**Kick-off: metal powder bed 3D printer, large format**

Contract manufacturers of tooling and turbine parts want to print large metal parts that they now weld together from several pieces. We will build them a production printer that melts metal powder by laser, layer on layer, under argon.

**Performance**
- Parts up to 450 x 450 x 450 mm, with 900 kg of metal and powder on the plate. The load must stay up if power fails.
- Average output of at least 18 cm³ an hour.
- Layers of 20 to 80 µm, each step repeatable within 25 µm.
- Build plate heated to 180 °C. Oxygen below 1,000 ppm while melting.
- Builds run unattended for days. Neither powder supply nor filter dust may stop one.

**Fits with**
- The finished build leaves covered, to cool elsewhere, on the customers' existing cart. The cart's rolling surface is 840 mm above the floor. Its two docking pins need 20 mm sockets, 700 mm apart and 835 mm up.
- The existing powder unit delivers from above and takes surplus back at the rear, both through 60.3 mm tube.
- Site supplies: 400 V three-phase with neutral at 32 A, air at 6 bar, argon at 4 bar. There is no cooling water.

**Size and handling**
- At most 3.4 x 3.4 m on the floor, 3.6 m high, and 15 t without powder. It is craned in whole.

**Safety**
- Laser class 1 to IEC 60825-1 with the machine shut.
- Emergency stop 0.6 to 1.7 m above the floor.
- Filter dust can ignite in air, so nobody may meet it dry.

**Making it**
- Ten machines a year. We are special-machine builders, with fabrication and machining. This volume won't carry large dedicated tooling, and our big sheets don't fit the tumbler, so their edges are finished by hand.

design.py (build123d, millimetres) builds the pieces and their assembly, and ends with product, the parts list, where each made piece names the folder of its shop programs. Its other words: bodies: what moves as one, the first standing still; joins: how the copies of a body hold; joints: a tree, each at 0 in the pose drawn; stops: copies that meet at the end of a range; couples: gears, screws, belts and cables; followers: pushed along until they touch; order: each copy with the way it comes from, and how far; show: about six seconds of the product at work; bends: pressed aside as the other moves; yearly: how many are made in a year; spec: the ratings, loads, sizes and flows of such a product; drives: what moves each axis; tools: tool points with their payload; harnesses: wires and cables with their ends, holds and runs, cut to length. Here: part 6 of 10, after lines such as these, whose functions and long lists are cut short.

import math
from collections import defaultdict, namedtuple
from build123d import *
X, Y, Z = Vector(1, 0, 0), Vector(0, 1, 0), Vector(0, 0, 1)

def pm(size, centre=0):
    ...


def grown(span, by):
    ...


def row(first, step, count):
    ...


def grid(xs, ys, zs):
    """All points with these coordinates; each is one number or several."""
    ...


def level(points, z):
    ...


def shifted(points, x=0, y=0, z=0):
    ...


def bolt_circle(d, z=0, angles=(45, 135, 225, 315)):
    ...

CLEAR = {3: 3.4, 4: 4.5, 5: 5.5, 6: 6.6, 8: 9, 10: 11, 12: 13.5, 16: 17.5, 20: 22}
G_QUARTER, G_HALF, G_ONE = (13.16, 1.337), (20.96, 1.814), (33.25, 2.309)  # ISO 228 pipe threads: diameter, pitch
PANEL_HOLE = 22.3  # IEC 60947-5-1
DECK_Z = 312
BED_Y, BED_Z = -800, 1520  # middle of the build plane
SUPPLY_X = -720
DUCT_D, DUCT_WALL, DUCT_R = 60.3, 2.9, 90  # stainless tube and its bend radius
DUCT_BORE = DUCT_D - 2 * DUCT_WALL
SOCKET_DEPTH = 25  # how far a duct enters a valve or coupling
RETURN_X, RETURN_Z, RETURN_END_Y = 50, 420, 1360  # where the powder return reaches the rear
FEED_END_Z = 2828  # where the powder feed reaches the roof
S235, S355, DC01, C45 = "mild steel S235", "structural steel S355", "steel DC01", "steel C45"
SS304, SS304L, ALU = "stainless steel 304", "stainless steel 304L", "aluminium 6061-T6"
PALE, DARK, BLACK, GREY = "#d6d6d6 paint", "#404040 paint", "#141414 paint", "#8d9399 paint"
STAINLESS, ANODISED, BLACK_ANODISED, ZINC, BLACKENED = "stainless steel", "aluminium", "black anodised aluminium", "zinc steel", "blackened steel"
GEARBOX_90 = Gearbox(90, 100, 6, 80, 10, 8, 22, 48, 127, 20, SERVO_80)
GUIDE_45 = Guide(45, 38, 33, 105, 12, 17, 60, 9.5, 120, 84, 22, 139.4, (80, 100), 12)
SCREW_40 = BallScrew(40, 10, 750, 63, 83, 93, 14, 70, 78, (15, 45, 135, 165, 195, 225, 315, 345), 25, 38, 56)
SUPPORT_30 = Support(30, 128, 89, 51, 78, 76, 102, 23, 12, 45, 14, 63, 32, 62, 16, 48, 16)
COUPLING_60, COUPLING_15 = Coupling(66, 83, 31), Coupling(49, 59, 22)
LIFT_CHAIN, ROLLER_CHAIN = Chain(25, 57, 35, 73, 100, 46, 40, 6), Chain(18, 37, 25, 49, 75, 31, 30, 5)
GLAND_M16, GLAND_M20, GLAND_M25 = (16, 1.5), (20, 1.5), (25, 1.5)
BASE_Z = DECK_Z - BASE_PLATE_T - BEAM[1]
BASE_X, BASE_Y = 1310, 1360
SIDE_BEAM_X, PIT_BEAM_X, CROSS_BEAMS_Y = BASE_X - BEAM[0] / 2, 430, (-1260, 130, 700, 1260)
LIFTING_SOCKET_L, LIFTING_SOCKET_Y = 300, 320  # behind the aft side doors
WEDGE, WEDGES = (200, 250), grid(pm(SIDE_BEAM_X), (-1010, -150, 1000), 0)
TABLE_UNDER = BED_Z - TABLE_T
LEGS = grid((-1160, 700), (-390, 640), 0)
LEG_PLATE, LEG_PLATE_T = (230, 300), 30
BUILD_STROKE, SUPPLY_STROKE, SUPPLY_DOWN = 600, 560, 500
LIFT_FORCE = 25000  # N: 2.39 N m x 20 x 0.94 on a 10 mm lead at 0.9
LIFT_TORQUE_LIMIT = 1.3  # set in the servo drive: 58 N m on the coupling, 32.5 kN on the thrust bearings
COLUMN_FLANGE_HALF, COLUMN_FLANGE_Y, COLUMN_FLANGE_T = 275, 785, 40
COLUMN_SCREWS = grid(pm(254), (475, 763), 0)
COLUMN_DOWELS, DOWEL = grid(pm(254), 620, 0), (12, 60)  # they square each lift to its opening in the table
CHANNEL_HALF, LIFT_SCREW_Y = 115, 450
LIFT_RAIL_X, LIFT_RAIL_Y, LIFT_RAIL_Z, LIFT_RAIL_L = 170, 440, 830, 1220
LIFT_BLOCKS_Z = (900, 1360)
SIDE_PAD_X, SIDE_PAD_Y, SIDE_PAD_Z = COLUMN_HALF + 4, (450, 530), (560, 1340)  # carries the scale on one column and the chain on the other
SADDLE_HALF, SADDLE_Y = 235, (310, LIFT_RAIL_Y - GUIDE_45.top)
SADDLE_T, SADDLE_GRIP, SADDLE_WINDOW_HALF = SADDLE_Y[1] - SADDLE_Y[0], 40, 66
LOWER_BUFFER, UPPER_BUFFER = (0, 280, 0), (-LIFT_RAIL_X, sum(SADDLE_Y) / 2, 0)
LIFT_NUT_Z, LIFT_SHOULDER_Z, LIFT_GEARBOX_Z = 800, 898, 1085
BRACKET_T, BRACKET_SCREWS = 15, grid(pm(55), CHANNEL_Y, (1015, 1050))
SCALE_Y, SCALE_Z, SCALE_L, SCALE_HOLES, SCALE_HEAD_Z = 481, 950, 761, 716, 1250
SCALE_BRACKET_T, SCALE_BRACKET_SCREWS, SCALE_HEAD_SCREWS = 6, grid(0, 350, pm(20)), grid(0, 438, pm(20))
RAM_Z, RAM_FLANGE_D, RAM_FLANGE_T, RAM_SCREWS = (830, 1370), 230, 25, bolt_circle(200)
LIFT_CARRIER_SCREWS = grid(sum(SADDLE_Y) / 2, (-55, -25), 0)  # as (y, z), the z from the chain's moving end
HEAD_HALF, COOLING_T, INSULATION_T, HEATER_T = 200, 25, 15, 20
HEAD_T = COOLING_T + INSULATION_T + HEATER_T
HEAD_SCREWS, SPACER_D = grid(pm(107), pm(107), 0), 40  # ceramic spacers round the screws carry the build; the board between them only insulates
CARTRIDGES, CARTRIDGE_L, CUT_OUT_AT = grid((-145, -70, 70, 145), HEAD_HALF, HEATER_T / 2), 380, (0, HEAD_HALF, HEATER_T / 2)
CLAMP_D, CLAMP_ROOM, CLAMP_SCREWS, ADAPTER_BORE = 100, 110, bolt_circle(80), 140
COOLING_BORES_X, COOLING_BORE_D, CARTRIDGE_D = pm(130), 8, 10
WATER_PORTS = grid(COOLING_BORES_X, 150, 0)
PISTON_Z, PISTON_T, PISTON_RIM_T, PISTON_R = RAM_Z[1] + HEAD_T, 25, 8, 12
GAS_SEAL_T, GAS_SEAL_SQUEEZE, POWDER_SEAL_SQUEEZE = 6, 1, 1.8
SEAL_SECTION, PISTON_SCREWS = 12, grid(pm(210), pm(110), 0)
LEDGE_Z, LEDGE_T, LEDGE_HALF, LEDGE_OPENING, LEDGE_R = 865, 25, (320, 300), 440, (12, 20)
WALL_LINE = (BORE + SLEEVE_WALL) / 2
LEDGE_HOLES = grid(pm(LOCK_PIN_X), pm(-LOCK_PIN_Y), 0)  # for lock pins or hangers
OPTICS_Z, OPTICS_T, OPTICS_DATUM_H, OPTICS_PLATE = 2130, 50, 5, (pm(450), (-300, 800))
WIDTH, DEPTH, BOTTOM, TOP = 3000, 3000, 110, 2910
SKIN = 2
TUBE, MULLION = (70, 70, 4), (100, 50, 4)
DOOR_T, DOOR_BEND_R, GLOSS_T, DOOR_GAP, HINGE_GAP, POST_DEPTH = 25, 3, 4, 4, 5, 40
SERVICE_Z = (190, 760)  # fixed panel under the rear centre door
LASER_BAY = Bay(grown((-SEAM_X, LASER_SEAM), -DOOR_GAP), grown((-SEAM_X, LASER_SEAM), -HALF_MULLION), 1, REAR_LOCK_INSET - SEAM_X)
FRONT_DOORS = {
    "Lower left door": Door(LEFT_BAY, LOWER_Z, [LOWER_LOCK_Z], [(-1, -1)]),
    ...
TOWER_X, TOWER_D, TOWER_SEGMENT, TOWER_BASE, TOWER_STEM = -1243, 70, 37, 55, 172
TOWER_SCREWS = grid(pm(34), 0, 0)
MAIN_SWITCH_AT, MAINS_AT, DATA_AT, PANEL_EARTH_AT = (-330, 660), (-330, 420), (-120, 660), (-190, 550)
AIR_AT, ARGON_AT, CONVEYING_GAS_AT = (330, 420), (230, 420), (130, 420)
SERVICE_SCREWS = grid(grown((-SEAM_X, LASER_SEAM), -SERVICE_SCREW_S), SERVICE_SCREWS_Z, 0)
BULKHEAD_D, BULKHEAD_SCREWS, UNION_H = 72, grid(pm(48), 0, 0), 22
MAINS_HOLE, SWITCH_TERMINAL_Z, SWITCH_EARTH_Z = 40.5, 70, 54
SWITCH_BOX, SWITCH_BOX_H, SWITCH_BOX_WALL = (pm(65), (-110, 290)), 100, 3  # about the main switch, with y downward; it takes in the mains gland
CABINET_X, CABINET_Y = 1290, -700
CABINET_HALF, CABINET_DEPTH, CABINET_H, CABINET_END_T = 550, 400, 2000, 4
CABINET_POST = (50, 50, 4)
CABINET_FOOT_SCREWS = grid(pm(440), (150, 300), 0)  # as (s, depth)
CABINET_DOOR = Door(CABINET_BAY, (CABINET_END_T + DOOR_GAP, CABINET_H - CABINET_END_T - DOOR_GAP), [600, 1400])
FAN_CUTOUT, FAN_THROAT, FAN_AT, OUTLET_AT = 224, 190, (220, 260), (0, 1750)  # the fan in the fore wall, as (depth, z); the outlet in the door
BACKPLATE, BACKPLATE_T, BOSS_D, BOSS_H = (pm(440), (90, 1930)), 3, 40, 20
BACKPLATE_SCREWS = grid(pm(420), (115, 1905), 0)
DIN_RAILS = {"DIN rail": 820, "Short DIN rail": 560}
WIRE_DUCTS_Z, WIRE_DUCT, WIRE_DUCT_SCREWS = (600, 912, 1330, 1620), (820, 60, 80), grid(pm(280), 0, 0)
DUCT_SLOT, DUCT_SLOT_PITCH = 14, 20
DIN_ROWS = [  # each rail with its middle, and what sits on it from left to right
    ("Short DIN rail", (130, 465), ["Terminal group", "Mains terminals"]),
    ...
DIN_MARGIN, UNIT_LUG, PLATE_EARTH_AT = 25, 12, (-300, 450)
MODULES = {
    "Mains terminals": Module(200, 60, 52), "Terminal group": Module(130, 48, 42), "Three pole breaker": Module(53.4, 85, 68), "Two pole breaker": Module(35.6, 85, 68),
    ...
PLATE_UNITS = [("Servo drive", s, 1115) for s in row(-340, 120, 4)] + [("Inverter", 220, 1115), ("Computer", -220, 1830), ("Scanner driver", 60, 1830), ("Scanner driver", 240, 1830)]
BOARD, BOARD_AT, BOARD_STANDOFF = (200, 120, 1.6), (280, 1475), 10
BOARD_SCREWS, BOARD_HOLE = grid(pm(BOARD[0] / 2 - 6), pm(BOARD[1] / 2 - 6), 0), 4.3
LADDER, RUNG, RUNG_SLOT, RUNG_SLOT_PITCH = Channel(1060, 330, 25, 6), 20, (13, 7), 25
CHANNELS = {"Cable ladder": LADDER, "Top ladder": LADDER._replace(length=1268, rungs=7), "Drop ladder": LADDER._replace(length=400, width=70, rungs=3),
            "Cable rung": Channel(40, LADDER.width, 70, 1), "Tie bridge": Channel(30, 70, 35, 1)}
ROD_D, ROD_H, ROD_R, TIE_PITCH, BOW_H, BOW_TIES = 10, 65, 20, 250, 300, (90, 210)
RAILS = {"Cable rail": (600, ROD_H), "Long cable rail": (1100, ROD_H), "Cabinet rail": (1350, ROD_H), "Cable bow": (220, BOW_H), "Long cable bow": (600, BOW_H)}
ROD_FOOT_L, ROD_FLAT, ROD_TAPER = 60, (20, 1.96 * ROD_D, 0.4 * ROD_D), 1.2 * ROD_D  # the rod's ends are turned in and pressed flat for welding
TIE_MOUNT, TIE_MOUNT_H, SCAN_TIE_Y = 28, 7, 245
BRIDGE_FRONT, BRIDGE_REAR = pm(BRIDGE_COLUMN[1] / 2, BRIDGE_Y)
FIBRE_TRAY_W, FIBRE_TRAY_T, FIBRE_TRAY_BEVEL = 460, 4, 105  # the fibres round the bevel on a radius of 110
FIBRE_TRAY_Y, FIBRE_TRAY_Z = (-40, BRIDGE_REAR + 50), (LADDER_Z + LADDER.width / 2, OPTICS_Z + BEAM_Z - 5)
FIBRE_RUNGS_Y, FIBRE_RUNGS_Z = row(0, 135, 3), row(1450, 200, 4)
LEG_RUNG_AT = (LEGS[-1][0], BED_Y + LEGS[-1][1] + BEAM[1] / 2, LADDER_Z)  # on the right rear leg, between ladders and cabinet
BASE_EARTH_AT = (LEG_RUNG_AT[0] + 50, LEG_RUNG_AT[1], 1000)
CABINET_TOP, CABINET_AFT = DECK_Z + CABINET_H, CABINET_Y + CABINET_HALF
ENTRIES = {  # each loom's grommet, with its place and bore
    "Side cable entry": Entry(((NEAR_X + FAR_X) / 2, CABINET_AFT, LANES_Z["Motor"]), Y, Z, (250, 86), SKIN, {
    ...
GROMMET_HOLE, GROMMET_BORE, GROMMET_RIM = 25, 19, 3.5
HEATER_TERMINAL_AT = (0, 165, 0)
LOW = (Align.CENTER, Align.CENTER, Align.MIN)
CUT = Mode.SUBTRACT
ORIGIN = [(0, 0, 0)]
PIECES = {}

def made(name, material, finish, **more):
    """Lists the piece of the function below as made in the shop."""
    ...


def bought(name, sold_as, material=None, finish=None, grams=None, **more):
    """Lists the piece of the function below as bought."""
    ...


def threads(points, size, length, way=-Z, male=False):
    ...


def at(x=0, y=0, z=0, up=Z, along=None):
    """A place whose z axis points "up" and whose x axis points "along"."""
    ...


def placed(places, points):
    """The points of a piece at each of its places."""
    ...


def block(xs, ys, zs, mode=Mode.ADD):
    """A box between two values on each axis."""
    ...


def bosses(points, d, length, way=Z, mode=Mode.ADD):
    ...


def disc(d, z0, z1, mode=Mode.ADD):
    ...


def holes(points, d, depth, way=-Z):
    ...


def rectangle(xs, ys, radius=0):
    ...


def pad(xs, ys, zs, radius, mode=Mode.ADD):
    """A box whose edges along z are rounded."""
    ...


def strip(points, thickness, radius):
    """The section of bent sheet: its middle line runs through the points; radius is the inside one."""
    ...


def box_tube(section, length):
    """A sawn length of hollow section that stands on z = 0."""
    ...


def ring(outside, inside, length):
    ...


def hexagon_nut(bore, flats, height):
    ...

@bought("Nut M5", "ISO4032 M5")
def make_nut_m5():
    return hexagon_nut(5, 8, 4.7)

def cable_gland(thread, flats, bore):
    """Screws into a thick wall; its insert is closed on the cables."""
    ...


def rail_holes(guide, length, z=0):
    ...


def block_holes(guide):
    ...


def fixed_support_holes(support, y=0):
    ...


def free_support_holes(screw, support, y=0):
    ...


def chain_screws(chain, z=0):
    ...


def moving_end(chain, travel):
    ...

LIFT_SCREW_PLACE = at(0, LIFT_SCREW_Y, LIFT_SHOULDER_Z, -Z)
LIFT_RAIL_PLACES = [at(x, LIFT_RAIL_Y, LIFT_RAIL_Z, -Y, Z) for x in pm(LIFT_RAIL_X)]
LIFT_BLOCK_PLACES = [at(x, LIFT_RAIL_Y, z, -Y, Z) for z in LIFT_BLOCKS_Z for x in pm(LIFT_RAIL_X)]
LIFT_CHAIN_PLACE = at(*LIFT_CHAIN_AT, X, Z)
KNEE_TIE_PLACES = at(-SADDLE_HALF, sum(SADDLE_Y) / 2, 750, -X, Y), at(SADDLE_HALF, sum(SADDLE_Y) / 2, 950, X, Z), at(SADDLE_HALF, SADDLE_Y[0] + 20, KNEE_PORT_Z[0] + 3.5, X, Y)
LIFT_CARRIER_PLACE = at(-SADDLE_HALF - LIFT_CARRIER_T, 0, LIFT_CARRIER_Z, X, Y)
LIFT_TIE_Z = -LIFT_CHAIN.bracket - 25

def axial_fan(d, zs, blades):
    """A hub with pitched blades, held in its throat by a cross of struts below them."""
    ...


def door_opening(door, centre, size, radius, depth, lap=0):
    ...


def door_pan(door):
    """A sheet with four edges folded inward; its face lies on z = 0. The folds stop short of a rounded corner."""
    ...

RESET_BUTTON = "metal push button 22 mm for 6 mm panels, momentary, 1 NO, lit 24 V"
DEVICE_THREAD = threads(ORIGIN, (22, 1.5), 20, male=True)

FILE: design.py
bought("Reset contacts", RESET_BUTTON, "PA6", "grey plastic", 32, threads=PIECES["Stop contacts"]["threads"])


@bought("USB socket", "USB-A panel socket 22 mm, IP65", "PA6", "#262626 plastic", 25, threads=DEVICE_THREAD)
def make_usb_socket():
    with BuildPart() as socket:
        disc(28, 0, 2)
        disc(22, -34, 0)
        block(pm(6.25), pm(2.6), (-8, 2), CUT)
    return socket.part


@bought("Data socket", "RJ45 panel socket 22 mm, Cat5e, IP65", "PA6", "black plastic", 25, threads=DEVICE_THREAD)
def make_data_socket():
    with BuildPart() as socket:
        disc(29, 0, 4)
        disc(22, -36, 0)
        block(pm(6), pm(4.2), (-11, 4), CUT)
    return socket.part


@bought("Panel nut", "panel nut M22 x 1.5", "PA6", "black plastic", 3, threads=threads(ORIGIN, (22, 1.5), 5, Z))
def make_panel_nut():
    return hexagon_nut(22, 27, 5)


@bought("Oxygen alarm", "oxygen alarm 19.5%, horn 95 dB, battery for 2 years, in self-adhesive holder", "PC", "yellow plastic", 110)
def make_oxygen_alarm():
    with BuildPart() as alarm:
        pad(pm(25), pm(45), (0, 28), 6)
        holes(grid(0, 22, 28), 16, 3)  # the sensor's mouth
        block(pm(15), (-25, -5), (26, 28), CUT)  # display
    return alarm.part


TOWER = "light tower 70 mm, 3 segments, folding foot, LED 24 V"


@bought("Tower foot", TOWER, "aluminium", "#b4b4b4 paint", 420)
def make_tower_foot():
    with BuildPart() as foot:
        with BuildSketch():
            SlotOverall(84, 54)
        extrude(amount=6)
        disc(44, 6, 40)
        bosses(grid(0, -24, 62), 74, 48, Y)  # the folding knuckle
        fillet(foot.edges().filter_by(GeomType.CIRCLE).filter_by(lambda edge: abs(edge.radius - 37) < 0.1), 14)
        bosses(grid(0, -28, 62), 22, 56, Y)
        disc(32, 90, 122)
        disc(22, 122, TOWER_STEM)
        disc(TOWER_D, TOWER_STEM, TOWER_STEM + TOWER_BASE)
        disc(14, 0, TOWER_STEM, CUT)
        holes(TOWER_SCREWS, CLEAR[5], 6, Z)
    return foot.part


@bought("Green lamp", TOWER, "PC", "#17d21c plastic", 70)
def make_green_lamp():
    with BuildPart() as lamp:
        disc(TOWER_D, 0, TOWER_SEGMENT)
        chamfer(lamp.edges(), 0.8)
    return lamp.part


bought("Amber lamp", TOWER, "PC", "#f7dc0a plastic", 70)
bought("Red lamp", TOWER, "PC", "#ea1410 plastic", 70)


@bought("Tower cap", TOWER, "PC", "#b4b4b4 plastic", 20)
def make_tower_cap():
    with BuildPart() as cap:
        disc(TOWER_D, 0, 9)
        fillet(cap.edges().group_by(Axis.Z)[-1], 4)
    return cap.part


@made("Service panel", DC01, PALE)
def make_service_panel():
    with BuildPart() as panel:
        with Locations((0, -SERVICE_Z[0], 0)):
            block(LASER_BAY.span, SERVICE_Z, (-SKIN, 0))
            holes(SERVICE_SCREWS + shifted(BULKHEAD_SCREWS, -RETURN_X, RETURN_Z), CLEAR[6], SKIN)
            holes(level([MAIN_SWITCH_AT, DATA_AT, AIR_AT, ARGON_AT, CONVEYING_GAS_AT], 0), PANEL_HOLE, SKIN)
            holes(level([MAINS_AT], 0), MAINS_HOLE, SKIN)
            holes(grid(-RETURN_X, RETURN_Z, 0), BULKHEAD_D + 2, SKIN)
    return panel.part


@bought("Powder coupling", "bulkhead clamp coupling for tube 60.3, with ferrule DN50", SS304, STAINLESS, 1300, threads=threads(BULKHEAD_SCREWS, 6, 10, Z))
def make_powder_coupling():
    reach = TOP - SKIN - FEED_END_Z + SOCKET_DEPTH
    with BuildPart() as coupling:
        with BuildSketch():
            SlotOverall(120, 84)
        extrude(amount=10)
        disc(BULKHEAD_D, -reach, 0)
        disc(DUCT_D, 10, 34)
        disc(77.5, 34, 38)
        disc(DUCT_BORE, -reach, 38, CUT)
        disc(DUCT_D, -reach, SOCKET_DEPTH - reach, CUT)
        holes(BULKHEAD_SCREWS, 6, 10, Z)
    return coupling.part


@bought("Bulkhead union", "bulkhead union M22 x 1.5, G1/2 port to push-in 12", "brass", "nickel", 90, threads=DEVICE_THREAD + threads(grid(0, 0, UNION_H), G_HALF, 15))
def make_bulkhead_union():
    with BuildPart() as union:
        add(hexagon_nut(8, 30, UNION_H))
        disc(22, -30, 0)
        disc(8, -30, 0, CUT)
        disc(12, -30, -10, CUT)
        disc(G_HALF[0], 6, UNION_H, CUT)
    return union.part


GLAND = "cable gland M40 x 1.5 with lock nut, cable 16 to 28"


@bought("Mains gland", GLAND, "PA6", "grey plastic", 70, threads=threads(ORIGIN, (40, 1.5), 13, male=True))
def make_mains_gland():
    with BuildPart() as gland:
        add(hexagon_nut(19, 50, 28))
        disc(44, 28, 44)
        disc(40, -13, 0)
        disc(19, -13, 44, CUT)
    return gland.part


@bought("Mains gland nut", GLAND, "PA6", "grey plastic", 8, threads=threads(ORIGIN, (40, 1.5), 7, Z))
def make_mains_gland_nut():
    return hexagon_nut(40, 50, 7)


MAIN_SWITCH = "main switch 3-pole 400 V 63 A, lockable, with N and PE terminals, centre mounting 22 mm"


@bought("Main switch front", MAIN_SWITCH, "PA6", "yellow plastic", 50, threads=DEVICE_THREAD)
def make_main_switch_front():
    with BuildPart() as front:
        pad(pm(33), pm(33), (0, 10), 6)
        disc(22, -20, 0)
        disc(12.1, -18, 10, CUT)
    return front.part


@bought("Main switch handle", MAIN_SWITCH, "PA6", "red plastic", 25)
def make_main_switch_handle():
    with BuildPart() as handle:
        disc(12, -17, 10.1)
        disc(54, 10.1, 18)
        pad(pm(7), pm(26), (18, 38), 5)
        holes(grid(-7, 16, 28), 8, 14, X)  # for a padlock
    return handle.part


@bought("Main switch contacts", MAIN_SWITCH, "PA6", "grey plastic", 260, threads=threads(ORIGIN, (22, 1.5), 18, Z))
def make_main_switch_contacts():
    with BuildPart() as contacts:
        block(pm(32), pm(40), (0, 75))
        disc(22, 0, 20, CUT)
    return contacts.part


SWITCH_ENCLOSURE = "insulated enclosure 130 x 400 x 110, IP66, with gasketed lid on captive screws, one gland M32 and two glands M16"
SWITCH_OUTLET = (0, SWITCH_BOX[1][0], SWITCH_BOX_WALL + SWITCH_TERMINAL_Z)


@bought("Switch box", SWITCH_ENCLOSURE, "PC", "grey plastic", 640)
def make_switch_box():
    """The switch and the mains gland clamp it to the panel. It keeps fingers, dust and water from the terminals that stay live."""
    glands = [(at(*SWITCH_OUTLET, -Y), (32, 1.5), 36, 19)]
    glands += [(at(x, 0, SWITCH_BOX_WALL + SWITCH_EARTH_Z, X * side), GLAND_M16, 20, 6.5) for x, side in zip(SWITCH_BOX[0], (-1, 1))]
    with BuildPart() as box:
        pad(*SWITCH_BOX, (0, SWITCH_BOX_H), 8)
        pad(*[grown(span, -SWITCH_BOX_WALL) for span in SWITCH_BOX], (SWITCH_BOX_WALL, SWITCH_BOX_H), 5, CUT)
        holes(ORIGIN, PANEL_HOLE, SWITCH_BOX_WALL, Z)
        holes(grid(0, MAIN_SWITCH_AT[1] - MAINS_AT[1], 0), MAINS_HOLE, SWITCH_BOX_WALL, Z)
        for place, thread, flats, bore in glands:
            gland = cable_gland(thread, flats, bore)
            with Locations(place):
                add(gland)
                holes(ORIGIN, bore, SWITCH_BOX_WALL)
    return box.part


@bought("Switch box lid", SWITCH_ENCLOSURE, "PC", "grey plastic", 220)
def make_switch_box_lid():
    with BuildPart() as lid:
        pad(*SWITCH_BOX, (0, 10), 8)
        pad(*[grown(span, -SWITCH_BOX_WALL) for span in SWITCH_BOX], (0, 10 - SWITCH_BOX_WALL), 5, CUT)
        bosses(grid(*[grown(span, -9) for span in SWITCH_BOX], 10), 9, 2)  # the heads of its screws
    return lid.part


# ======================================================================================== Electrical cabinet
def entry_place(piece):
    entry = ENTRIES[piece]
    return at(*entry.middle, entry.out, entry.along)


def entry_cutout(piece, z):
    """In a piece of the cabinet whose origin lies at this height."""
    (length, width), place = ENTRIES[piece].cutout, at(CABINET_X, CABINET_Y, z, Z, Y).inverse() * entry_place(piece)
    extrude(place * rectangle(pm(length / 2), pm(width / 2), 2), -ENTRIES[piece].wall, mode=CUT)


@made("Cabinet shell", DC01, PALE)
def make_cabinet_shell():
    """Back and sides; x across, y the depth behind the door's face."""
    half, back = CABINET_HALF - SKIN / 2, CABINET_DEPTH - SKIN / 2
    with BuildPart() as shell:
        extrude(strip([(-half, 0), (-half, back), (half, back), (half, 0)], SKIN, SKIN), CABINET_H - 2 * CABINET_END_T, dir=Z)
        entry_cutout("Side cable entry", DECK_Z + CABINET_END_T)
        extrude(Plane.YZ.offset(-CABINET_HALF) * rectangle(pm(FAN_CUTOUT / 2, FAN_AT[0]), pm(FAN_CUTOUT / 2, FAN_AT[1] - CABINET_END_T), 2), SKIN, dir=X, mode=CUT)
    return shell.part


@made("Cabinet top", S235, PALE)
def make_cabinet_top():
    with BuildPart() as plate:
        pad(pm(CABINET_HALF), (0, CABINET_DEPTH), (0, CABINET_END_T), 2)
        for piece in ("Aft cable entry", "Fore cable entry"):
            entry_cutout(piece, CABINET_TOP - CABINET_END_T)
    return plate.part


def snap_hooks(halves, wall):
    """Four barbed tongues that catch behind the long edges of a cut-out."""
    for x in pm(halves[0] / 2):
        for side in (-1, 1):
            edge = halves[1] - 0.1
            hook = [(edge - 1.5, 0), (edge, 0), (edge, -wall), (edge + 0.7, -wall), (edge - 0.5, -wall - 5), (edge - 1.5, -wall - 5)]
            with BuildSketch(Plane.YZ.offset(x)) as section:
                Polygon(*[(side * y, z) for y, z in hook][::-side], align=None)
            extrude(section.sketch, halves[0] / 4, both=True)


def cable_entry(piece):
    """A split frame on the wall's outer face, closed round a slit grommet for each loom."""
    entry, home = ENTRIES[piece], entry_place(piece).inverse()
    halves = [size / 2 for size in entry.cutout]
    with BuildPart() as frame:
        pad(pm(halves[0] + 8), pm(halves[1] + 8), (0, 17), 5)
        snap_hooks(halves, entry.wall)
        for point, bore in entry.grommets.values():
            holes(placed([home], [point]), bore, 17, Z)
    return frame.part


@bought("Side cable entry", "split snap-in cable entry frame 250 x 86 with five grommets, IP54", "PA6", "black plastic", 380)
def make_side_cable_entry():
    return cable_entry("Side cable entry")


@bought("Aft cable entry", "split snap-in cable entry frame 86 x 46 with two large grommets, IP54", "PA6", "black plastic", 90)
def make_aft_cable_entry():
    return cable_entry("Aft cable entry")


@bought("Fore cable entry", "split snap-in cable entry frame 86 x 46 with two small grommets, IP54", "PA6", "black plastic", 90)
def make_fore_cable_entry():
    return cable_entry("Fore cable entry")


@made("Cabinet floor", S235, PALE)
def make_cabinet_floor():
    with BuildPart() as plate:
        pad(pm(CABINET_HALF), (0, CABINET_DEPTH), (0, CABINET_END_T), 2)
        holes(CABINET_FOOT_SCREWS, CLEAR[10], CABINET_END_T, Z)
    return plate.part


@made("Cabinet post", S235, PALE)
def make_cabinet_post():
    return box_tube(CABINET_POST, CABINET_H - 2 * CABINET_END_T)


@made("Plate boss", S235, PALE)
def make_plate_boss():
    return ring(BOSS_D, 8, BOSS_H)


@made("Cabinet door", DC01, PALE)
def make_cabinet_door():
    with BuildPart() as pan:
        add(door_pan(CABINET_DOOR))
        door_opening(CABINET_DOOR, OUTLET_AT, (FAN_CUTOUT, FAN_CUTOUT), 2, SKIN)
    return pan.part


def din_screws(rail):
    length = DIN_RAILS[rail]
    return grid(pm(length / 2 - 10) + (0,) * (length > 600), 0, 0)


ALL_DIN_SCREWS = [p for rail, place, _ in DIN_ROWS for p in shifted(din_screws(rail), *place)]


def unit_screws(piece):
    return grid(0, pm(MODULES[piece].height / 2 - 6), 0)


@made("Mounting plate", "galvanised steel DX51D", ZINC)
def make_mounting_plate():
    with BuildPart() as plate:
        pad(*BACKPLATE, (-BACKPLATE_T, 0), 5)
        holes(BACKPLATE_SCREWS, CLEAR[8], BACKPLATE_T)
        holes(ALL_DIN_SCREWS + placed([at(0, z) for z in WIRE_DUCTS_Z], WIRE_DUCT_SCREWS), 4, BACKPLATE_T)
        holes(shifted(BOARD_SCREWS, *BOARD_AT), 4, BACKPLATE_T)
        holes([p for piece, s, z in PLATE_UNITS for p in shifted(unit_screws(piece), s, z)], 4, BACKPLATE_T)
    return plate.part


@bought("DIN rail", "top hat rail 35 x 7.5, EN 60715, 820 long", "steel", ZINC, 270)
def make_din_rail(piece="DIN rail"):
    span = pm(DIN_RAILS[piece] / 2)
    with BuildPart() as rail:
        block(span, pm(13.5), (0, 7.5))
        block(span, pm(17.5), (6.5, 7.5))
        block(span, pm(12.5), (1, 7.5), CUT)
        holes(din_screws(piece), CLEAR[4], 1, Z)
    return rail.part


@bought("Short DIN rail", "top hat rail 35 x 7.5, EN 60715, 560 long", "steel", ZINC, 185)
def make_short_din_rail():
    return make_din_rail("Short DIN rail")


@bought("Wire duct", "slotted wiring duct 60 x 80, 820 long", "PVC", "grey plastic", 520)
def make_wire_duct():
    length, width, height = WIRE_DUCT
    with BuildPart() as trough:
        block(pm(length / 2), pm(width / 2), (0, height))
        block(pm(length / 2), pm(width / 2 - 2), (2, height), CUT)
        with Locations((0, 0, 10)), GridLocations(DUCT_SLOT_PITCH, 0, length // DUCT_SLOT_PITCH, 1):
            Box(DUCT_SLOT, width, height, align=LOW, mode=CUT)
        holes(WIRE_DUCT_SCREWS, CLEAR[4], 2, Z)
    return trough.part


def toggle(width, height):
    block(pm(width / 2 - 3), (0, height / 5), (-1, 8))


def keypad(width, height):
    """A display over a row of keys."""
    block(pm(0.3 * width), (0.1 * height, 0.35 * height), (-1, 0), CUT)
    bosses(grid((-width / 4, 0, width / 4), -0.1 * height, 0), min(12, width / 6), 1.5)


def ribs(width, height):
    with GridLocations(8, 0, int(width // 8) - 1, 1):
        Box(4, height, 16, mode=CUT)


def din_module(piece, poles=1, screws=1, front=None):
    """Clipped on a rail along x whose foot lies on z = 0. screws: the terminals of each pole, above and below; front: draws its face."""
    width, height, depth = MODULES[piece]
    shoulder, pitch = 7.5 + 0.7 * depth, width / poles / screws
    with BuildPart() as case:
        block(pm(width / 2), pm(height / 2), (2, shoulder))
        block(pm(width / 2), pm(0.27 * height), (2, 7.5 + depth))
        block(pm(width / 2), pm(16), (2, 7.5), CUT)
        block(pm(width / 2), pm(17.5), (6.5, 7.5), CUT)
        holes(grid(row((pitch - width) / 2, pitch, poles * screws), pm(0.38 * height), shoulder), min(7, round(0.6 * pitch)), 4)
        with Locations((0, 0, 7.5 + depth)):
            if poles > 1:
                with GridLocations(width / poles, 0, poles - 1, 1):
                    Box(0.6, height, 2, mode=CUT)
            if front:
                front(width, 0.54 * height)
    return case.part


def plate_unit(piece, front, sink=0):
    """Screwed to the mounting plate by a lug at each end. sink: how deep its heat sink is, between plate and case."""
    width, height, depth = MODULES[piece]
    with BuildPart() as case:
        block(pm(width / 2), pm(height / 2), (0, 4))
        pad(pm(width / 2), pm(height / 2 - UNIT_LUG), (0, depth), 3)
        holes(unit_screws(piece), CLEAR[4], 4, Z)
        with Locations((0, 0, depth)):
            front(width, height - 2 * UNIT_LUG)
        if sink:
            with Locations(*grid(pm(width / 2), 0, row(10, 8, sink // 8))):
                Box(8, height, 4, mode=CUT)
    return case.part


@bought("Mains terminals", "five distribution blocks 400 V 80 A, each one 16 mm2 to twelve 6 mm2: L1, L2, L3, N, PE", "PA6 V0", "grey plastic", 520)
def make_mains_terminals():
    return din_module("Mains terminals", 5, 4)


@bought("Terminal group", "25 rail terminals 2.5 mm2, with links and fuse terminals", "PA6 V0", "grey plastic", 200)
def make_terminal_group():
    return din_module("Terminal group", 25)


@bought("Three pole breaker", "miniature circuit breaker C16, three poles, 400 V", "PA6 V0", "white plastic", 330)
def make_three_pole_breaker():
    return din_module("Three pole breaker", 3, front=toggle)


@bought("Two pole breaker", "miniature circuit breaker C10, two poles, 230 V", "PA6 V0", "white plastic", 220)
def make_two_pole_breaker():
    return din_module("Two pole breaker", 2, front=toggle)


@bought("Contactor", "safety contactor, three poles, 400 V 25 A, mirror contacts, coil 24 V", "PA6 V0", "grey plastic", 480)
def make_contactor():
    return din_module("Contactor", screws=4)


@bought("Heater relay", "solid state relay on heat sink, 230 V 20 A, input 24 V", "PA6 V0", "black plastic", 250)
def make_heater_relay():
    return din_module("Heater relay", screws=2)


@bought("Control supply", "DIN rail supply 230 V to 24 V 20 A", "aluminium", "aluminium", 1040)
def make_control_supply():
    return din_module("Control supply", screws=6, front=ribs)


@bought("Safety relay", "two-channel safety relay 24 V, 12 inputs, 4 outputs", "PA6 V0", "yellow plastic", 240)
def make_safety_relay():
    return din_module("Safety relay", 2, 4)


@bought("Controller", "motion PLC with two bus ports, 24 V 12 W", "PA6 V0", "#4a5560 plastic", 520)
def make_controller():
    return din_module("Controller", screws=4, front=keypad)


@bought("Input output module", "PLC module, 16 inputs, 16 outputs, 8 analogue, 24 V", "PA6 V0", "#4a5560 plastic", 300)
def make_input_output_module():
    return din_module("Input output module", 5, 4)


@bought("End clamp", "screw end clamp for a 35 rail", "PA6 V0", "grey plastic", 12)
def make_end_clamp():
    return din_module("End clamp")


@bought("Servo drive", "bus servo amplifier 230 V 750 W with safe torque off", "PA6 V0", "#2c2f33 plastic", 1600)
def make_servo_drive():
    return plate_unit("Servo drive", keypad, 64)


@bought("Inverter", "blower inverter 400 V 2.2 kW with safe torque off", "PA6 V0", "#2c2f33 plastic", 2100)
def make_inverter():
    return plate_unit("Inverter", keypad, 56)


@bought("Computer", "fanless industrial computer with scan controller, 24 V 90 W", "aluminium", "aluminium", 4800)
def make_computer():
    return plate_unit("Computer", ribs)


@bought("Scanner driver", "three-axis galvanometer amplifier, 24 V 150 W", "aluminium", "aluminium", 1300)
def make_scanner_driver():
    return plate_unit("Scanner driver", ribs)


@made("Interface board", "FR4", "green")
def make_interface_board():
    with BuildPart() as board:
        block(pm(BOARD[0] / 2), pm(BOARD[1] / 2), (0, BOARD[2]))
        holes(BOARD_SCREWS, BOARD_HOLE, BOARD[2], Z)
    return board.part


@bought("Board standoff", "hexagon spacer M4 x 10, male and female", "brass", "nickel", 4, threads=threads(ORIGIN, 4, 6, male=True) + threads(grid(0, 0, BOARD_STANDOFF), 4, 8))
def make_board_standoff():
    with BuildPart() as standoff:
        add(hexagon_nut(4, 7, BOARD_STANDOFF))
        disc(4, -6, BOARD_STANDOFF - 8)
    return standoff.part


def filter_grille(depth):
    with BuildPart() as grille:
        pad(pm(127.5), pm(127.5), (0, 25), 5)
        pad(pm(FAN_CUTOUT / 2 - 4), pm(FAN_CUTOUT / 2 - 4), (-depth, 0), 5)
        disc(FAN_THROAT, -depth, 18, CUT)
        with Locations(*grid(0, row(-80, 20, 9), 18)):
            Box(200, 10, 7, align=LOW, mode=CUT)
        snap_hooks((FAN_CUTOUT / 2, FAN_CUTOUT / 2), SKIN)
    return grille.part


@bought("Cabinet fan", "snap-in filter fan 255 square, 180 m3/h, 230 V 35 W", "ABS", "grey plastic", 1800)
def make_cabinet_fan():
    with BuildPart() as fan:
        add(filter_grille(107))
        add(axial_fan(FAN_THROAT, (-107, -62), 7))
    return fan.part


@bought("Cabinet outlet", "snap-in outlet filter 255 square", "ABS", "grey plastic", 450)
def make_cabinet_outlet():
    return filter_grille(25)


# ======================================================================================== Ways for cables and hoses
def rungs_of(channel):
    return row((RUNG - channel.length) / 2, (channel.length - RUNG) / (channel.rungs - 1), channel.rungs) if channel.rungs > 1 else [0]


def rung_openings(width, rungs):
    """The windows between rungs that lie across x, and the slots in the rungs through which looms are tied."""
    with BuildSketch() as openings:
        with Locations(*grid(rungs, 0, 0)), GridLocations(0, RUNG_SLOT_PITCH, 1, (width - RUNG) // RUNG_SLOT_PITCH):
            SlotOverall(*RUNG_SLOT, rotation=90)
        for window in zip(rungs, rungs[1:]):
            add(rectangle(grown(window, -RUNG / 2), pm(width / 2 - RUNG), 8))
    return openings.sketch


@made("Cable ladder", DC01, GREY)
def make_cable_ladder(piece="Cable ladder"):
    """A channel along x that stands on its edges."""
    size = CHANNELS[piece]
    edge, web = (size.width - SKIN) / 2, size.height - SKIN / 2
    with BuildPart() as ladder:
        extrude(Plane.YZ * strip([(-edge, 0), (-edge, web), (edge, web), (edge, 0)], SKIN, DOOR_BEND_R), size.length / 2, both=True)
        extrude(rung_openings(size.width, rungs_of(size)), size.height, dir=Z, mode=CUT)
    return ladder.part


@made("Top ladder", DC01, GREY)
def make_top_ladder():
    return make_cable_ladder("Top ladder")


@made("Drop ladder", DC01, GREY)
def make_drop_ladder():
    return make_cable_ladder("Drop ladder")


@made("Cable rung", DC01, BLACK)
def make_cable_rung():
    return make_cable_ladder("Cable rung")


@made("Tie bridge", DC01, BLACK)
def make_tie_bridge():
    return make_cable_ladder("Tie bridge")


FIBRE_TRAY_FACES = [(at(0, FIBRE_TRAY_Y[1], 0, Y, Z), FIBRE_RUNGS_Z), (at(0, 0, FIBRE_TRAY_Z[1], Z, Y), FIBRE_RUNGS_Y)]


@made("Fibre tray", S235, GREY)
def make_fibre_tray():
    """Carries the fibres and their cooling water from the rear ladder over the column tie to the optics plate."""
    (front, rear), (foot, top) = [grown(span, -FIBRE_TRAY_T / 2) for span in (FIBRE_TRAY_Y, FIBRE_TRAY_Z)]
    section = [(BRIDGE_REAR, foot), (rear, foot), (rear, top - FIBRE_TRAY_BEVEL), (rear - FIBRE_TRAY_BEVEL, top), (front, top), (front, OPTICS_Z)]
    with BuildPart() as tray:
        extrude(Plane.YZ * strip(section, FIBRE_TRAY_T, 6), FIBRE_TRAY_W / 2, both=True)
        for face, rungs in FIBRE_TRAY_FACES:
            extrude(face * rung_openings(FIBRE_TRAY_W - 2 * RUNG, rungs), FIBRE_TRAY_T, both=True, mode=CUT)
    return tray.part


def rail_corners(piece):
    half, height = RAILS[piece][0] / 2, RAILS[piece][1]
    side = [(half, 0, height), (half, 0, ROD_D / 2), (half - ROD_FOOT_L, 0, ROD_D / 2)]
    return [(-x, y, z) for x, y, z in side[::-1]] + side


@made("Cable rail", SS304, STAINLESS)
def make_cable_rail(piece="Cable rail"):
    """A hoop of rod along x, to tie cables and hoses to."""
    (length, width, thickness), (tip, heel, shoulder) = ROD_FLAT, rail_corners(piece)[:3]
    ankle, = shifted([tip], -length - ROD_TAPER)
    with BuildPart() as rail:
        with BuildLine():
            FilletPolyline(ankle, heel, shoulder, (0, 0, shoulder[2]), radius=ROD_R)
        with BuildSketch(Plane(ankle, Y, X)) as rod:
            Circle(ROD_D / 2)
        sweep()
        flat = Plane.YZ.offset(tip[0] - length) * rectangle(pm(width / 2), (0, thickness))
        loft([flat, rod.sketch], ruled=True)
        extrude(flat, length, dir=X)
        mirror(about=Plane.YZ)
    return rail.part


@made("Long cable rail", SS304, STAINLESS)
def make_long_cable_rail():
    return make_cable_rail("Long cable rail")


@made("Cabinet rail", SS304, STAINLESS)
def make_cabinet_rail():
    return make_cable_rail("Cabinet rail")


@made("Cable bow", SS304, STAINLESS)
def make_cable_bow():
    return make_cable_rail("Cable bow")


@made("Long cable bow", SS304, STAINLESS)
def make_long_cable_bow():
    return make_cable_rail("Long cable bow")


@bought("Tie mount", "self-adhesive cable tie mount 28 x 28", "PA6", "black plastic", 2)
def make_tie_mount():
    with BuildPart() as mount:
        pad(pm(TIE_MOUNT / 2), pm(TIE_MOUNT / 2), (0, 2), 2)
        block(pm(7), pm(4), (0, TIE_MOUNT_H))
        block(pm(3.5), pm(4), (2, TIE_MOUNT_H - 2), CUT)
    return mount.part


@bought("Grommet", "open push-in grommet for a 25 hole in a 4 wall, bore 19", "rubber", "black rubber", 5)
def make_grommet():
    """Pushed in from outside: the wall lies below z = 0, and a tapered lip springs out behind it."""
    bore, neck, wall = GROMMET_BORE / 2, GROMMET_HOLE / 2, TUBE[2]
    with BuildPart() as grommet:
        with BuildSketch(Plane.XZ) as section:
            Polygon((bore, -wall - 4), (neck - 1, -wall - 4), (neck + 0.7, -wall), (neck, -wall), (neck, 0),
                    (neck + GROMMET_RIM, 0), (neck + GROMMET_RIM, GROMMET_RIM), (bore, GROMMET_RIM), align=None)
            fillet(section.vertices().group_by(Axis.Y)[-1], 2)
        revolve(axis=Axis.Z)
    return grommet.part


EARTH_FACE = (0, 0, 4)


@bought("Earth stud", "flanged earthing weld stud M6 with its nut", "steel", ZINC, 12)
def make_earth_stud():
    with BuildPart() as stud:
        disc(14, 0, EARTH_FACE[2])
        disc(6, 0, 20)
        with Locations((0, 0, EARTH_FACE[2] + 3)):
            add(hexagon_nut(5, 10, 5))
    return stud.part


# ======================================================================================== Putting it together
PLACES, BODIES = defaultdict(list), defaultdict(list, frame=[])
JOINS, JOINTS, STOPS, COUPLES, FOLLOWERS, DRIVES = [], [], [], [], [], []
EARTH_STUDS = {}
TIE_PLACES = []  # the copy, a plane whose x axis runs with the looms, how far its bar reaches to each side, and the radius of a round one


class Stage:
    """A sub-assembly: its copies, placed in its own frame, and the steps in which they go on."""

    def __init__(self, name, frame=Location(), body="frame", steps=None):
        self.name, self.frame, self.body = name, frame, body
        self.steps = [] if steps is None else steps

    def within(self, frame, body=None):
        """The same steps, seen from another frame."""
        return Stage(self.name, self.frame * frame, body or self.body, self.steps)

    def aside(self, name, frame=Location(), body=None):
        """A group that is built on the bench and then taken in."""
        return Stage(name, self.frame * frame, body or self.body)

    def point(self, point):
        return [round(v, 3) for v in (self.frame * Location(tuple(point))).position]

    def direction(self, way):
        return [round(v, 6) for v in (self.frame * Location(tuple(way))).position - self.frame.position]

    def copy(self, piece, where, body=None, **joins):
        PLACES[piece].append(self.frame * where)
        name = f"{piece}-{len(PLACES[piece])}"
        BODIES[body or self.body].append(name)
        for kind, others in joins.items():
            JOINS.extend([other, name, kind] for other in ([others] if isinstance(others, str) else others))
        return name

    def step(self, names, way, travel):
        """way: the side that the copies come from, or a list of moves from their place outward."""
        if not self.steps:
            self.steps.append({"put": names})
        elif isinstance(way, list):
            self.steps.append({"put": names, "path": [self.direction(move) for move in way]})
        else:
            self.steps.append({"put": names, "from": self.direction(way), "travel": travel})
        return names

    def put(self, piece, where=Location(), way=Z, travel=100, body=None, **joins):
        return self.step([self.copy(piece, where, body, **joins)], way, travel)[0]

    def each(self, piece, places, way=Z, travel=100, body=None, **joins):
        return self.step([self.copy(piece, where, body, **joins) for where in places], way, travel)

    def unit(self, bodies, where=Location(), way=Z, travel=100):
        """A bought unit in one step; bodies names the body of each of its pieces, or None for this one."""
        return self.step([self.copy(piece, where, body) for piece, body in bodies.items()], way, travel)

    def screws(self, size, length, points, way=Z, body=None, singly=0, beyond=None):
        """singly: they stand round something, so each comes from its own side, this far before its hole. beyond: the way in under something."""
        piece = f"Screw M{size}x{length}"
        PIECES[piece] = {"bought": f"ISO4762 M{size}x{length}"}
        if singly:
            middle_x = sum(p[0] for p in points) / len(points)
            for p in points:
                self.put(piece, at(*p, up=way), [way * (length + singly), X * math.copysign(25, p[0] - middle_x)], body=body)
        else:
            self.each(piece, [at(*p, up=way) for p in points], [way * (length + 30), beyond] if beyond else way, length + 2, body)

    def take(self, group, way=Z, travel=100):
        self.steps.append({"group": group.name, "steps": group.steps})
        self.step(["@" + group.name], way, travel)

    def joint(self, name, kind, point=(0, 0, 0), axis=Z, on=None, **more):
        """The body of the same name moves on this joint."""
        JOINTS.append({"name": name, "type": kind, "on": on or self.body, "moves": name, "at": self.point(point), "axis": self.direction(axis), **more})


def stop(joint, value, first, second):
    STOPS.append({"joint": joint, "at": value, "between": [first, second]})


def drive(joint, by, rated, peak, speed, brake=False):
    DRIVES.append({"joint": joint, "by": list(by), "rated": rated, "peak": peak, "speed": speed, "brake": brake})


def geared(follows, driver, ratio, between):
    COUPLES.append({"follows": follows, "drive": driver, "ratio": ratio, "between": list(between), "unit": True})


def mate(copy, standard, face):
    return [copy, standard, Stage(copy, face).point(ORIGIN[0]), Stage(copy, face).direction(Z)]


def copies(piece, shape):
    return [place * shape for place in PLACES[piece]]


def offer_ties(stage, copy, places, reach=0, rod=0):
    TIE_PLACES.extend((copy, Plane(stage.frame * place), reach, rod) for place in places)


def weld_ladder(stage, place, onto, piece="Cable ladder"):
    seat, size = stage.within(place), CHANNELS[piece]
    ladder = seat.put(piece, weld=onto)
    offer_ties(seat, ladder, [at(x, 0, size.height) for x in rungs_of(size)], size.width / 2 - RUNG)
    return ladder


def weld_rail(stage, place, onto, piece="Cable rail"):
    seat, (length, height) = stage.within(place), RAILS[piece]
    count = length // TIE_PITCH
    along_top = [at(x, 0, height) for x in row(-count * TIE_PITCH / 2, TIE_PITCH, count + 1)]
    up_legs = [at(x, 0, z, X, Z) for x in pm(length / 2) for z in BOW_TIES if z < height]
    offer_ties(seat, seat.put(piece, weld=onto), along_top + up_legs, rod=ROD_D / 2)


def stick_tie_mount(stage, place, onto):
    seat = stage.within(place)
    offer_ties(seat, seat.put("Tie mount", travel=15, glue=onto), [at(z=TIE_MOUNT_H)])


def weld_earth_stud(stage, name, place, onto):
    EARTH_STUDS[name] = stage.within(place).put("Earth stud", travel=30, weld=onto)


def fit_screw_supports(axis, name, screw, support, shaft, turning):
    """Fixed and free bearing on a ball screw; axis is a stage in the screw's coordinates."""
    axis.unit({f"{name} fixed support": "frame", f"{name} thrust bearings": turning}, way=-Z, travel=130)
    axis.put(f"{name} lock nut", at(z=-support.inner, up=-Z), -Z, 70, turning)
    free = axis.unit({f"{name} free support": "frame", f"{name} free bearing": turning}, at(z=screw.length + support.bearing_w / 2), Z, 40)
    JOINS.append([shaft, free[1], "press"])


def bolt_screw_supports(axis, screw, support, length):
    y = support.ears - support.axis
    axis.screws(support.screw, length, fixed_support_holes(support, y) + free_support_holes(screw, support, y), Y)


def fit_gear_motor(flange, name, box, output, rotor, screw_length, plugs=X, prepare=None, singly=0):
    """Gearbox and servo on a mounting face; the shaft points to +z. prepare: what goes on the gearbox on the bench. Returns the output shaft and the motor's two pieces."""
    motor, bench = box.motor, flange.aside(f"{output} gearbox") if prepare else flange
    _, hub, shaft = bench.unit({f"{name} gearbox": None, f"{name} gearbox input": rotor, f"{name} gearbox output": output}, way=-Z, travel=60)
    if prepare:
        prepare(bench, shaft)
        flange.take(bench, -Z)
    flange.screws(box.screw, screw_length, bolt_circle(box.circle, -box.flange), -Z, singly=16)
    servo = flange.unit({f"{name} motor": None, f"{name} motor shaft": rotor}, at(0, 0, -box.length, Z, plugs), -Z, 45)
    flange.screws(motor.screw, 20, bolt_circle(motor.circle, -box.length - motor.flange), -Z, singly=singly)
    JOINS.append([hub, servo[1], "clamp"])
    flange.joint(output, "hinge")
    flange.joint(rotor, "hinge", (0, 0, -box.length))
    geared(rotor, output, box.ratio, (hub, shaft))
    return shaft, servo


def fit_base(machine):
    base = machine.aside("base")
    left = base.put("Left base side beam", at(-SIDE_BEAM_X, 0, BASE_Z, Z, -Y))
    front, rear = base.each("Base end beam", [at(0, CROSS_BEAMS_Y[0], BASE_Z), at(0, CROSS_BEAMS_Y[-1], BASE_Z, Z, -X)], X, weld=left)
    cross = [front, *base.each("Base cross beam", [at(0, y, BASE_Z) for y in CROSS_BEAMS_Y[1:-1]], X, weld=left), rear]
    right = base.put("Base side beam", at(SIDE_BEAM_X, 0, BASE_Z, Z, Y), X, weld=cross)
    pit = base.put("Base pit beam", at(PIT_BEAM_X, sum(CROSS_BEAMS_Y[:2]) / 2, BASE_Z, Z, Y), Z, 250, weld=cross[:2])
    base.put("Sole plate", at(z=BASE_Z), -Z, weld=[left, pit, *cross[:2]])
    deck = base.put("Deck", at(z=DECK_Z), weld=[left, right, pit, *cross])
    base.each("Lifting socket", [at(side * (BASE_X - 15), LIFTING_SOCKET_Y, DECK_Z, Z, X * side) for side in (-1, 1)], weld=deck)
    for x, y, _ in shifted(LEGS, y=BED_Y):
        tube = base.put("Leg tube", at(x, y, DECK_Z), weld=deck)
        base.put("Leg plate", at(x, y, TABLE_UNDER - LEG_PLATE_T), weld=tube)
    weld_earth_stud(base, "base", at(*BASE_EARTH_AT, Y), tube)
    rung = weld_ladder(base, at(*LEG_RUNG_AT, Y), tube, "Cable rung")
    offer_ties(base.within(at(*LEG_RUNG_AT, Y, Z)), rung, [at((LADDER.width - RUNG) / 2, 0, CHANNELS["Cable rung"].height)])
    base.each("Levelling wedge", [at(*p) for p in WEDGES], -Z)
    machine.take(base)

def fit_scale(lift, slide):
    reader = slide.within(at(SADDLE_HALF, 0, SCALE_HEAD_Z))
    reader.put("Scale bracket", way=X)
    reader.screws(6, 16, shifted(SCALE_BRACKET_SCREWS, SCALE_BRACKET_T), X)
    lift.step([lift.copy("Linear scale", at(SIDE_PAD_X, SCALE_Y, SCALE_Z)), reader.copy("Scale head", at(SCALE_BRACKET_T))], X, 100)
    lift.screws(6, 50, grid(SIDE_PAD_X + 37, SCALE_Y, pm(SCALE_HOLES / 2, SCALE_Z)), X)
    reader.screws(6, 30, shifted(SCALE_HEAD_SCREWS, SCALE_BRACKET_T + 24), X)


def fit_lift(machine, name, x, down, stroke):
    """A column with rails, ball screw and gear motor, and the knee with its ram, "down" from its top."""
    moving, turning = f"{name} lift", f"{name} screw"
    site = machine.within(at(x, BED_Y))
    lift = site.aside(f"{name} lift unit")
    lift.put("Lift column")
    lift.each("Lift rail", LIFT_RAIL_PLACES, -Y)
    lift.screws(12, 40, placed(LIFT_RAIL_PLACES, rail_holes(GUIDE_45, LIFT_RAIL_L, GUIDE_45.height - GUIDE_45.sink)), -Y)
    lift.put("Gearbox bracket", at(0, LIFT_SCREW_Y, LIFT_GEARBOX_Z), -Y)
    lift.screws(8, 30, shifted(BRACKET_SCREWS, y=-BRACKET_T), -Y)
    slide = lift.within(at(z=-down), moving)
    slide.each("Lift block", LIFT_BLOCK_PLACES[:2], Z, LIFT_RAIL_L)
    slide.each("Lift block", LIFT_BLOCK_PLACES[2:], Z, LIFT_RAIL_L)

    bench = slide.aside(f"{name} knee")
    knee = bench.put("Knee")
    axis = bench.within(at(z=down) * LIFT_SCREW_PLACE)
    shaft = axis.copy("Lift screw", Location(), turning)
    bench.step([shaft, bench.copy("Lift nut", at(0, LIFT_SCREW_Y, LIFT_NUT_Z))], -Z, 900)
    bench.screws(8, 30, shifted(bolt_circle(SCREW_40.circle, LIFT_NUT_Z - SCREW_40.flange_t, SCREW_40.angles), y=LIFT_SCREW_Y), -Z)
    fit_screw_supports(axis, "Lift", SCREW_40, SUPPORT_30, shaft, turning)
    slide.take(bench, -Y, 150)
    slide.screws(12, 60, shifted(placed(LIFT_BLOCK_PLACES, block_holes(GUIDE_45)), y=-SADDLE_GRIP), -Y)
    bolt_screw_supports(lift.within(LIFT_SCREW_PLACE), SCREW_40, SUPPORT_30, 100)

    flange = lift.within(at(0, LIFT_SCREW_Y, LIFT_GEARBOX_Z, -Z))
    coupling = flange.put("Lift coupling", at(z=GEARBOX_90.reach - COUPLING_60.hub), -Z, 120, turning, clamp=shaft)
    output, servo = fit_gear_motor(flange, "Lift", GEARBOX_90, turning, f"{name} rotor", 20, -Y)
    JOINS.append([coupling, output, "clamp"])
    if name == "build":
        fit_scale(lift, slide)
        carrier = slide.within(LIFT_CARRIER_PLACE)
        carrier.put("Lift chain carrier", way=-Z)
        carrier.screws(8, 20, level(LIFT_CARRIER_SCREWS, 9), -Z)
        for place in KNEE_TIE_PLACES:
            stick_tie_mount(slide, place, knee)
    else:
        stick_tie_mount(lift, at(-SUPPLY_X) * LIFT_CHAIN_PLACE * at(LIFT_TIE_Z), "Lift column-2")

    ram = slide.aside(f"{name} ram")
    foot = ram.put("Ram flange", at(z=RAM_Z[0] + RAM_FLANGE_T, up=-Z))
    tube = ram.put("Ram tube", at(z=RAM_Z[0] + RAM_FLANGE_T), weld=foot)
    ram.put("Ram flange", at(z=RAM_Z[1] - RAM_FLANGE_T), weld=tube)
    slide.take(ram)
    slide.screws(12, 45, level(RAM_SCREWS, RAM_Z[0] + RAM_FLANGE_T), singly=50)

    buffer = site.put("Lift buffer" if stroke == BUILD_STROKE else "Tall lift buffer", at(*LOWER_BUFFER[:2], BASE_Z))
    site.take(lift, Z, 1500)
    site.screws(16, 70, level(COLUMN_SCREWS, BASE_Z + COLUMN_FLANGE_T), singly=300)
    site.joint(moving, "slide", (LIFT_RAIL_X, LIFT_RAIL_Y - GUIDE_45.height / 2, LIFT_BLOCKS_Z[0] - down), range=[down - stroke, down])
    stop(moving, down - stroke, knee, buffer)
    geared(turning, moving, 360 / SCREW_40.lead, (shaft, shaft.replace("screw", "nut")))
    drive(moving, servo, LIFT_FORCE, LIFT_TORQUE_LIMIT * LIFT_FORCE, 25, brake=True)


def fit_chain(seat, piece, chain, body, travel, screw_length, side):
    """seat: a stage under the chain's fixed end; its other end is screwed to the body's carrier. Chain and screws come from one side."""
    heads = chain_screws(chain, (chain.height - chain.inner_h) / 2)
    carried = seat.within(moving_end(chain, travel), body)
    seat.step([seat.copy(piece, Location()), carried.copy(f"{piece} end", Location())], Y * math.copysign(1, side), abs(side))
    seat.screws(chain.screw, screw_length, heads, beyond=Y * side)
    carried.screws(chain.screw, screw_length, heads, beyond=Y * -side)


def fit_lift_heads(machine):
    fit_chain(machine.within(at(0, BED_Y) * LIFT_CHAIN_PLACE), "Lift chain", LIFT_CHAIN, "build lift", BUILD_STROKE, 16, -500)
    head = machine.within(at(0, BED_Y, RAM_Z[1]), "build lift")
    bench = head.aside("lift head")
    bench.put("Cooling plate")
    bench.each("Bore plug", [at(x, HEAD_HALF, COOLING_T / 2, Y) for x in COOLING_BORES_X], Y)
    bench.put("Bore plug", at(HEAD_HALF, COOLING_BORES_X[0], COOLING_T / 2, X), X)
    bench.each("Water fitting", [at(*p, -Z) for p in WATER_PORTS], -Z)
    bench.put("Heater terminal", at(*HEATER_TERMINAL_AT, -Z), -Z)
    bench.put("Stud clamp", at(z=COOLING_T))
    bench.screws(6, 40, level(CLAMP_SCREWS, HEAD_T - 10))
    bench.put("Insulating plate", at(z=COOLING_T))
    bench.each("Ceramic spacer", [at(*p) for p in level(HEAD_SCREWS, COOLING_T)])
    heater = bench.within(at(z=HEAD_T - HEATER_T))
    heater.put("Heater plate")
    bench.each("Shoulder screw", [at(*p) for p in level(HEAD_SCREWS, COOLING_T)])
    heater.each("Cartridge heater", [at(*p, Y) for p in CARTRIDGES], Y, 400)
    heater.put("Heater cutout", at(*CUT_OUT_AT, Y), Y)
    head.take(bench)
    head.screws(12, 45, level(RAM_SCREWS, -RAM_FLANGE_T), -Z, singly=50)
    machine.put("Supply adapter", at(SUPPLY_X, BED_Y, RAM_Z[1] - SUPPLY_DOWN), body="supply lift")


def build_sleeve(sleeve):
    """Four ground walls on the ledge, welded gas-tight up each corner and across the rim, which is then milled flat; sleeve is a stage on the floor under its middle."""
    ledge = sleeve.put("Sleeve ledge", at(z=LEDGE_Z - LEDGE_T))
    ends = sleeve.each("Sleeve end wall", [at(0, side * WALL_LINE, LEDGE_Z, Z, X * side) for side in (-1, 1)], weld=ledge)
    for side in (-1, 1):
        sleeve.put("Sleeve side wall", at(side * WALL_LINE, 0, LEDGE_Z, Z, X * side), X * side, weld=[ledge, *ends])
    return ledge


def build_piston(piston):
    piston.put("Piston top", at(z=PISTON_T))
    piston.put("Piston seal", at(z=PISTON_RIM_T + GAS_SEAL_T), -Z)
    piston.put("Piston gas seal", at(z=PISTON_RIM_T), -Z)
    base = piston.put("Piston base", way=-Z)
    piston.screws(8, 30, level(PISTON_SCREWS, 10), -Z)
    return base


def hang_supply_sleeve(site):
    sleeve = site.aside("supply sleeve")
    build_sleeve(sleeve)
    piston = sleeve.aside("supply piston", at(z=PISTON_Z - SUPPLY_DOWN), "supply lift")
    build_piston(piston)
    sleeve.take(piston, Z, 600)
    site.each("Sleeve hanger", [at(*p) for p in level(LEDGE_HOLES, LEDGE_Z)], -Z)
    site.take(sleeve, -Z, 700)
    site.screws(16, 55, level(LEDGE_HOLES, LEDGE_Z - LEDGE_T), -Z)


def hang_drop_stop(pivot, track):
    lever = pivot.put("Drop stop", way=-Y, body="drop stop")
    pivot.put("Dowel", at(-DOWEL[1] / 2, up=X), -X, press=track)
    pivot.joint("drop stop", "hinge", axis=-X, range=[0, 90], after=opened(FRONT_DOORS, "Lower centre door"))
    for angle in (0, 90):
        stop("drop stop", angle, lever, track)
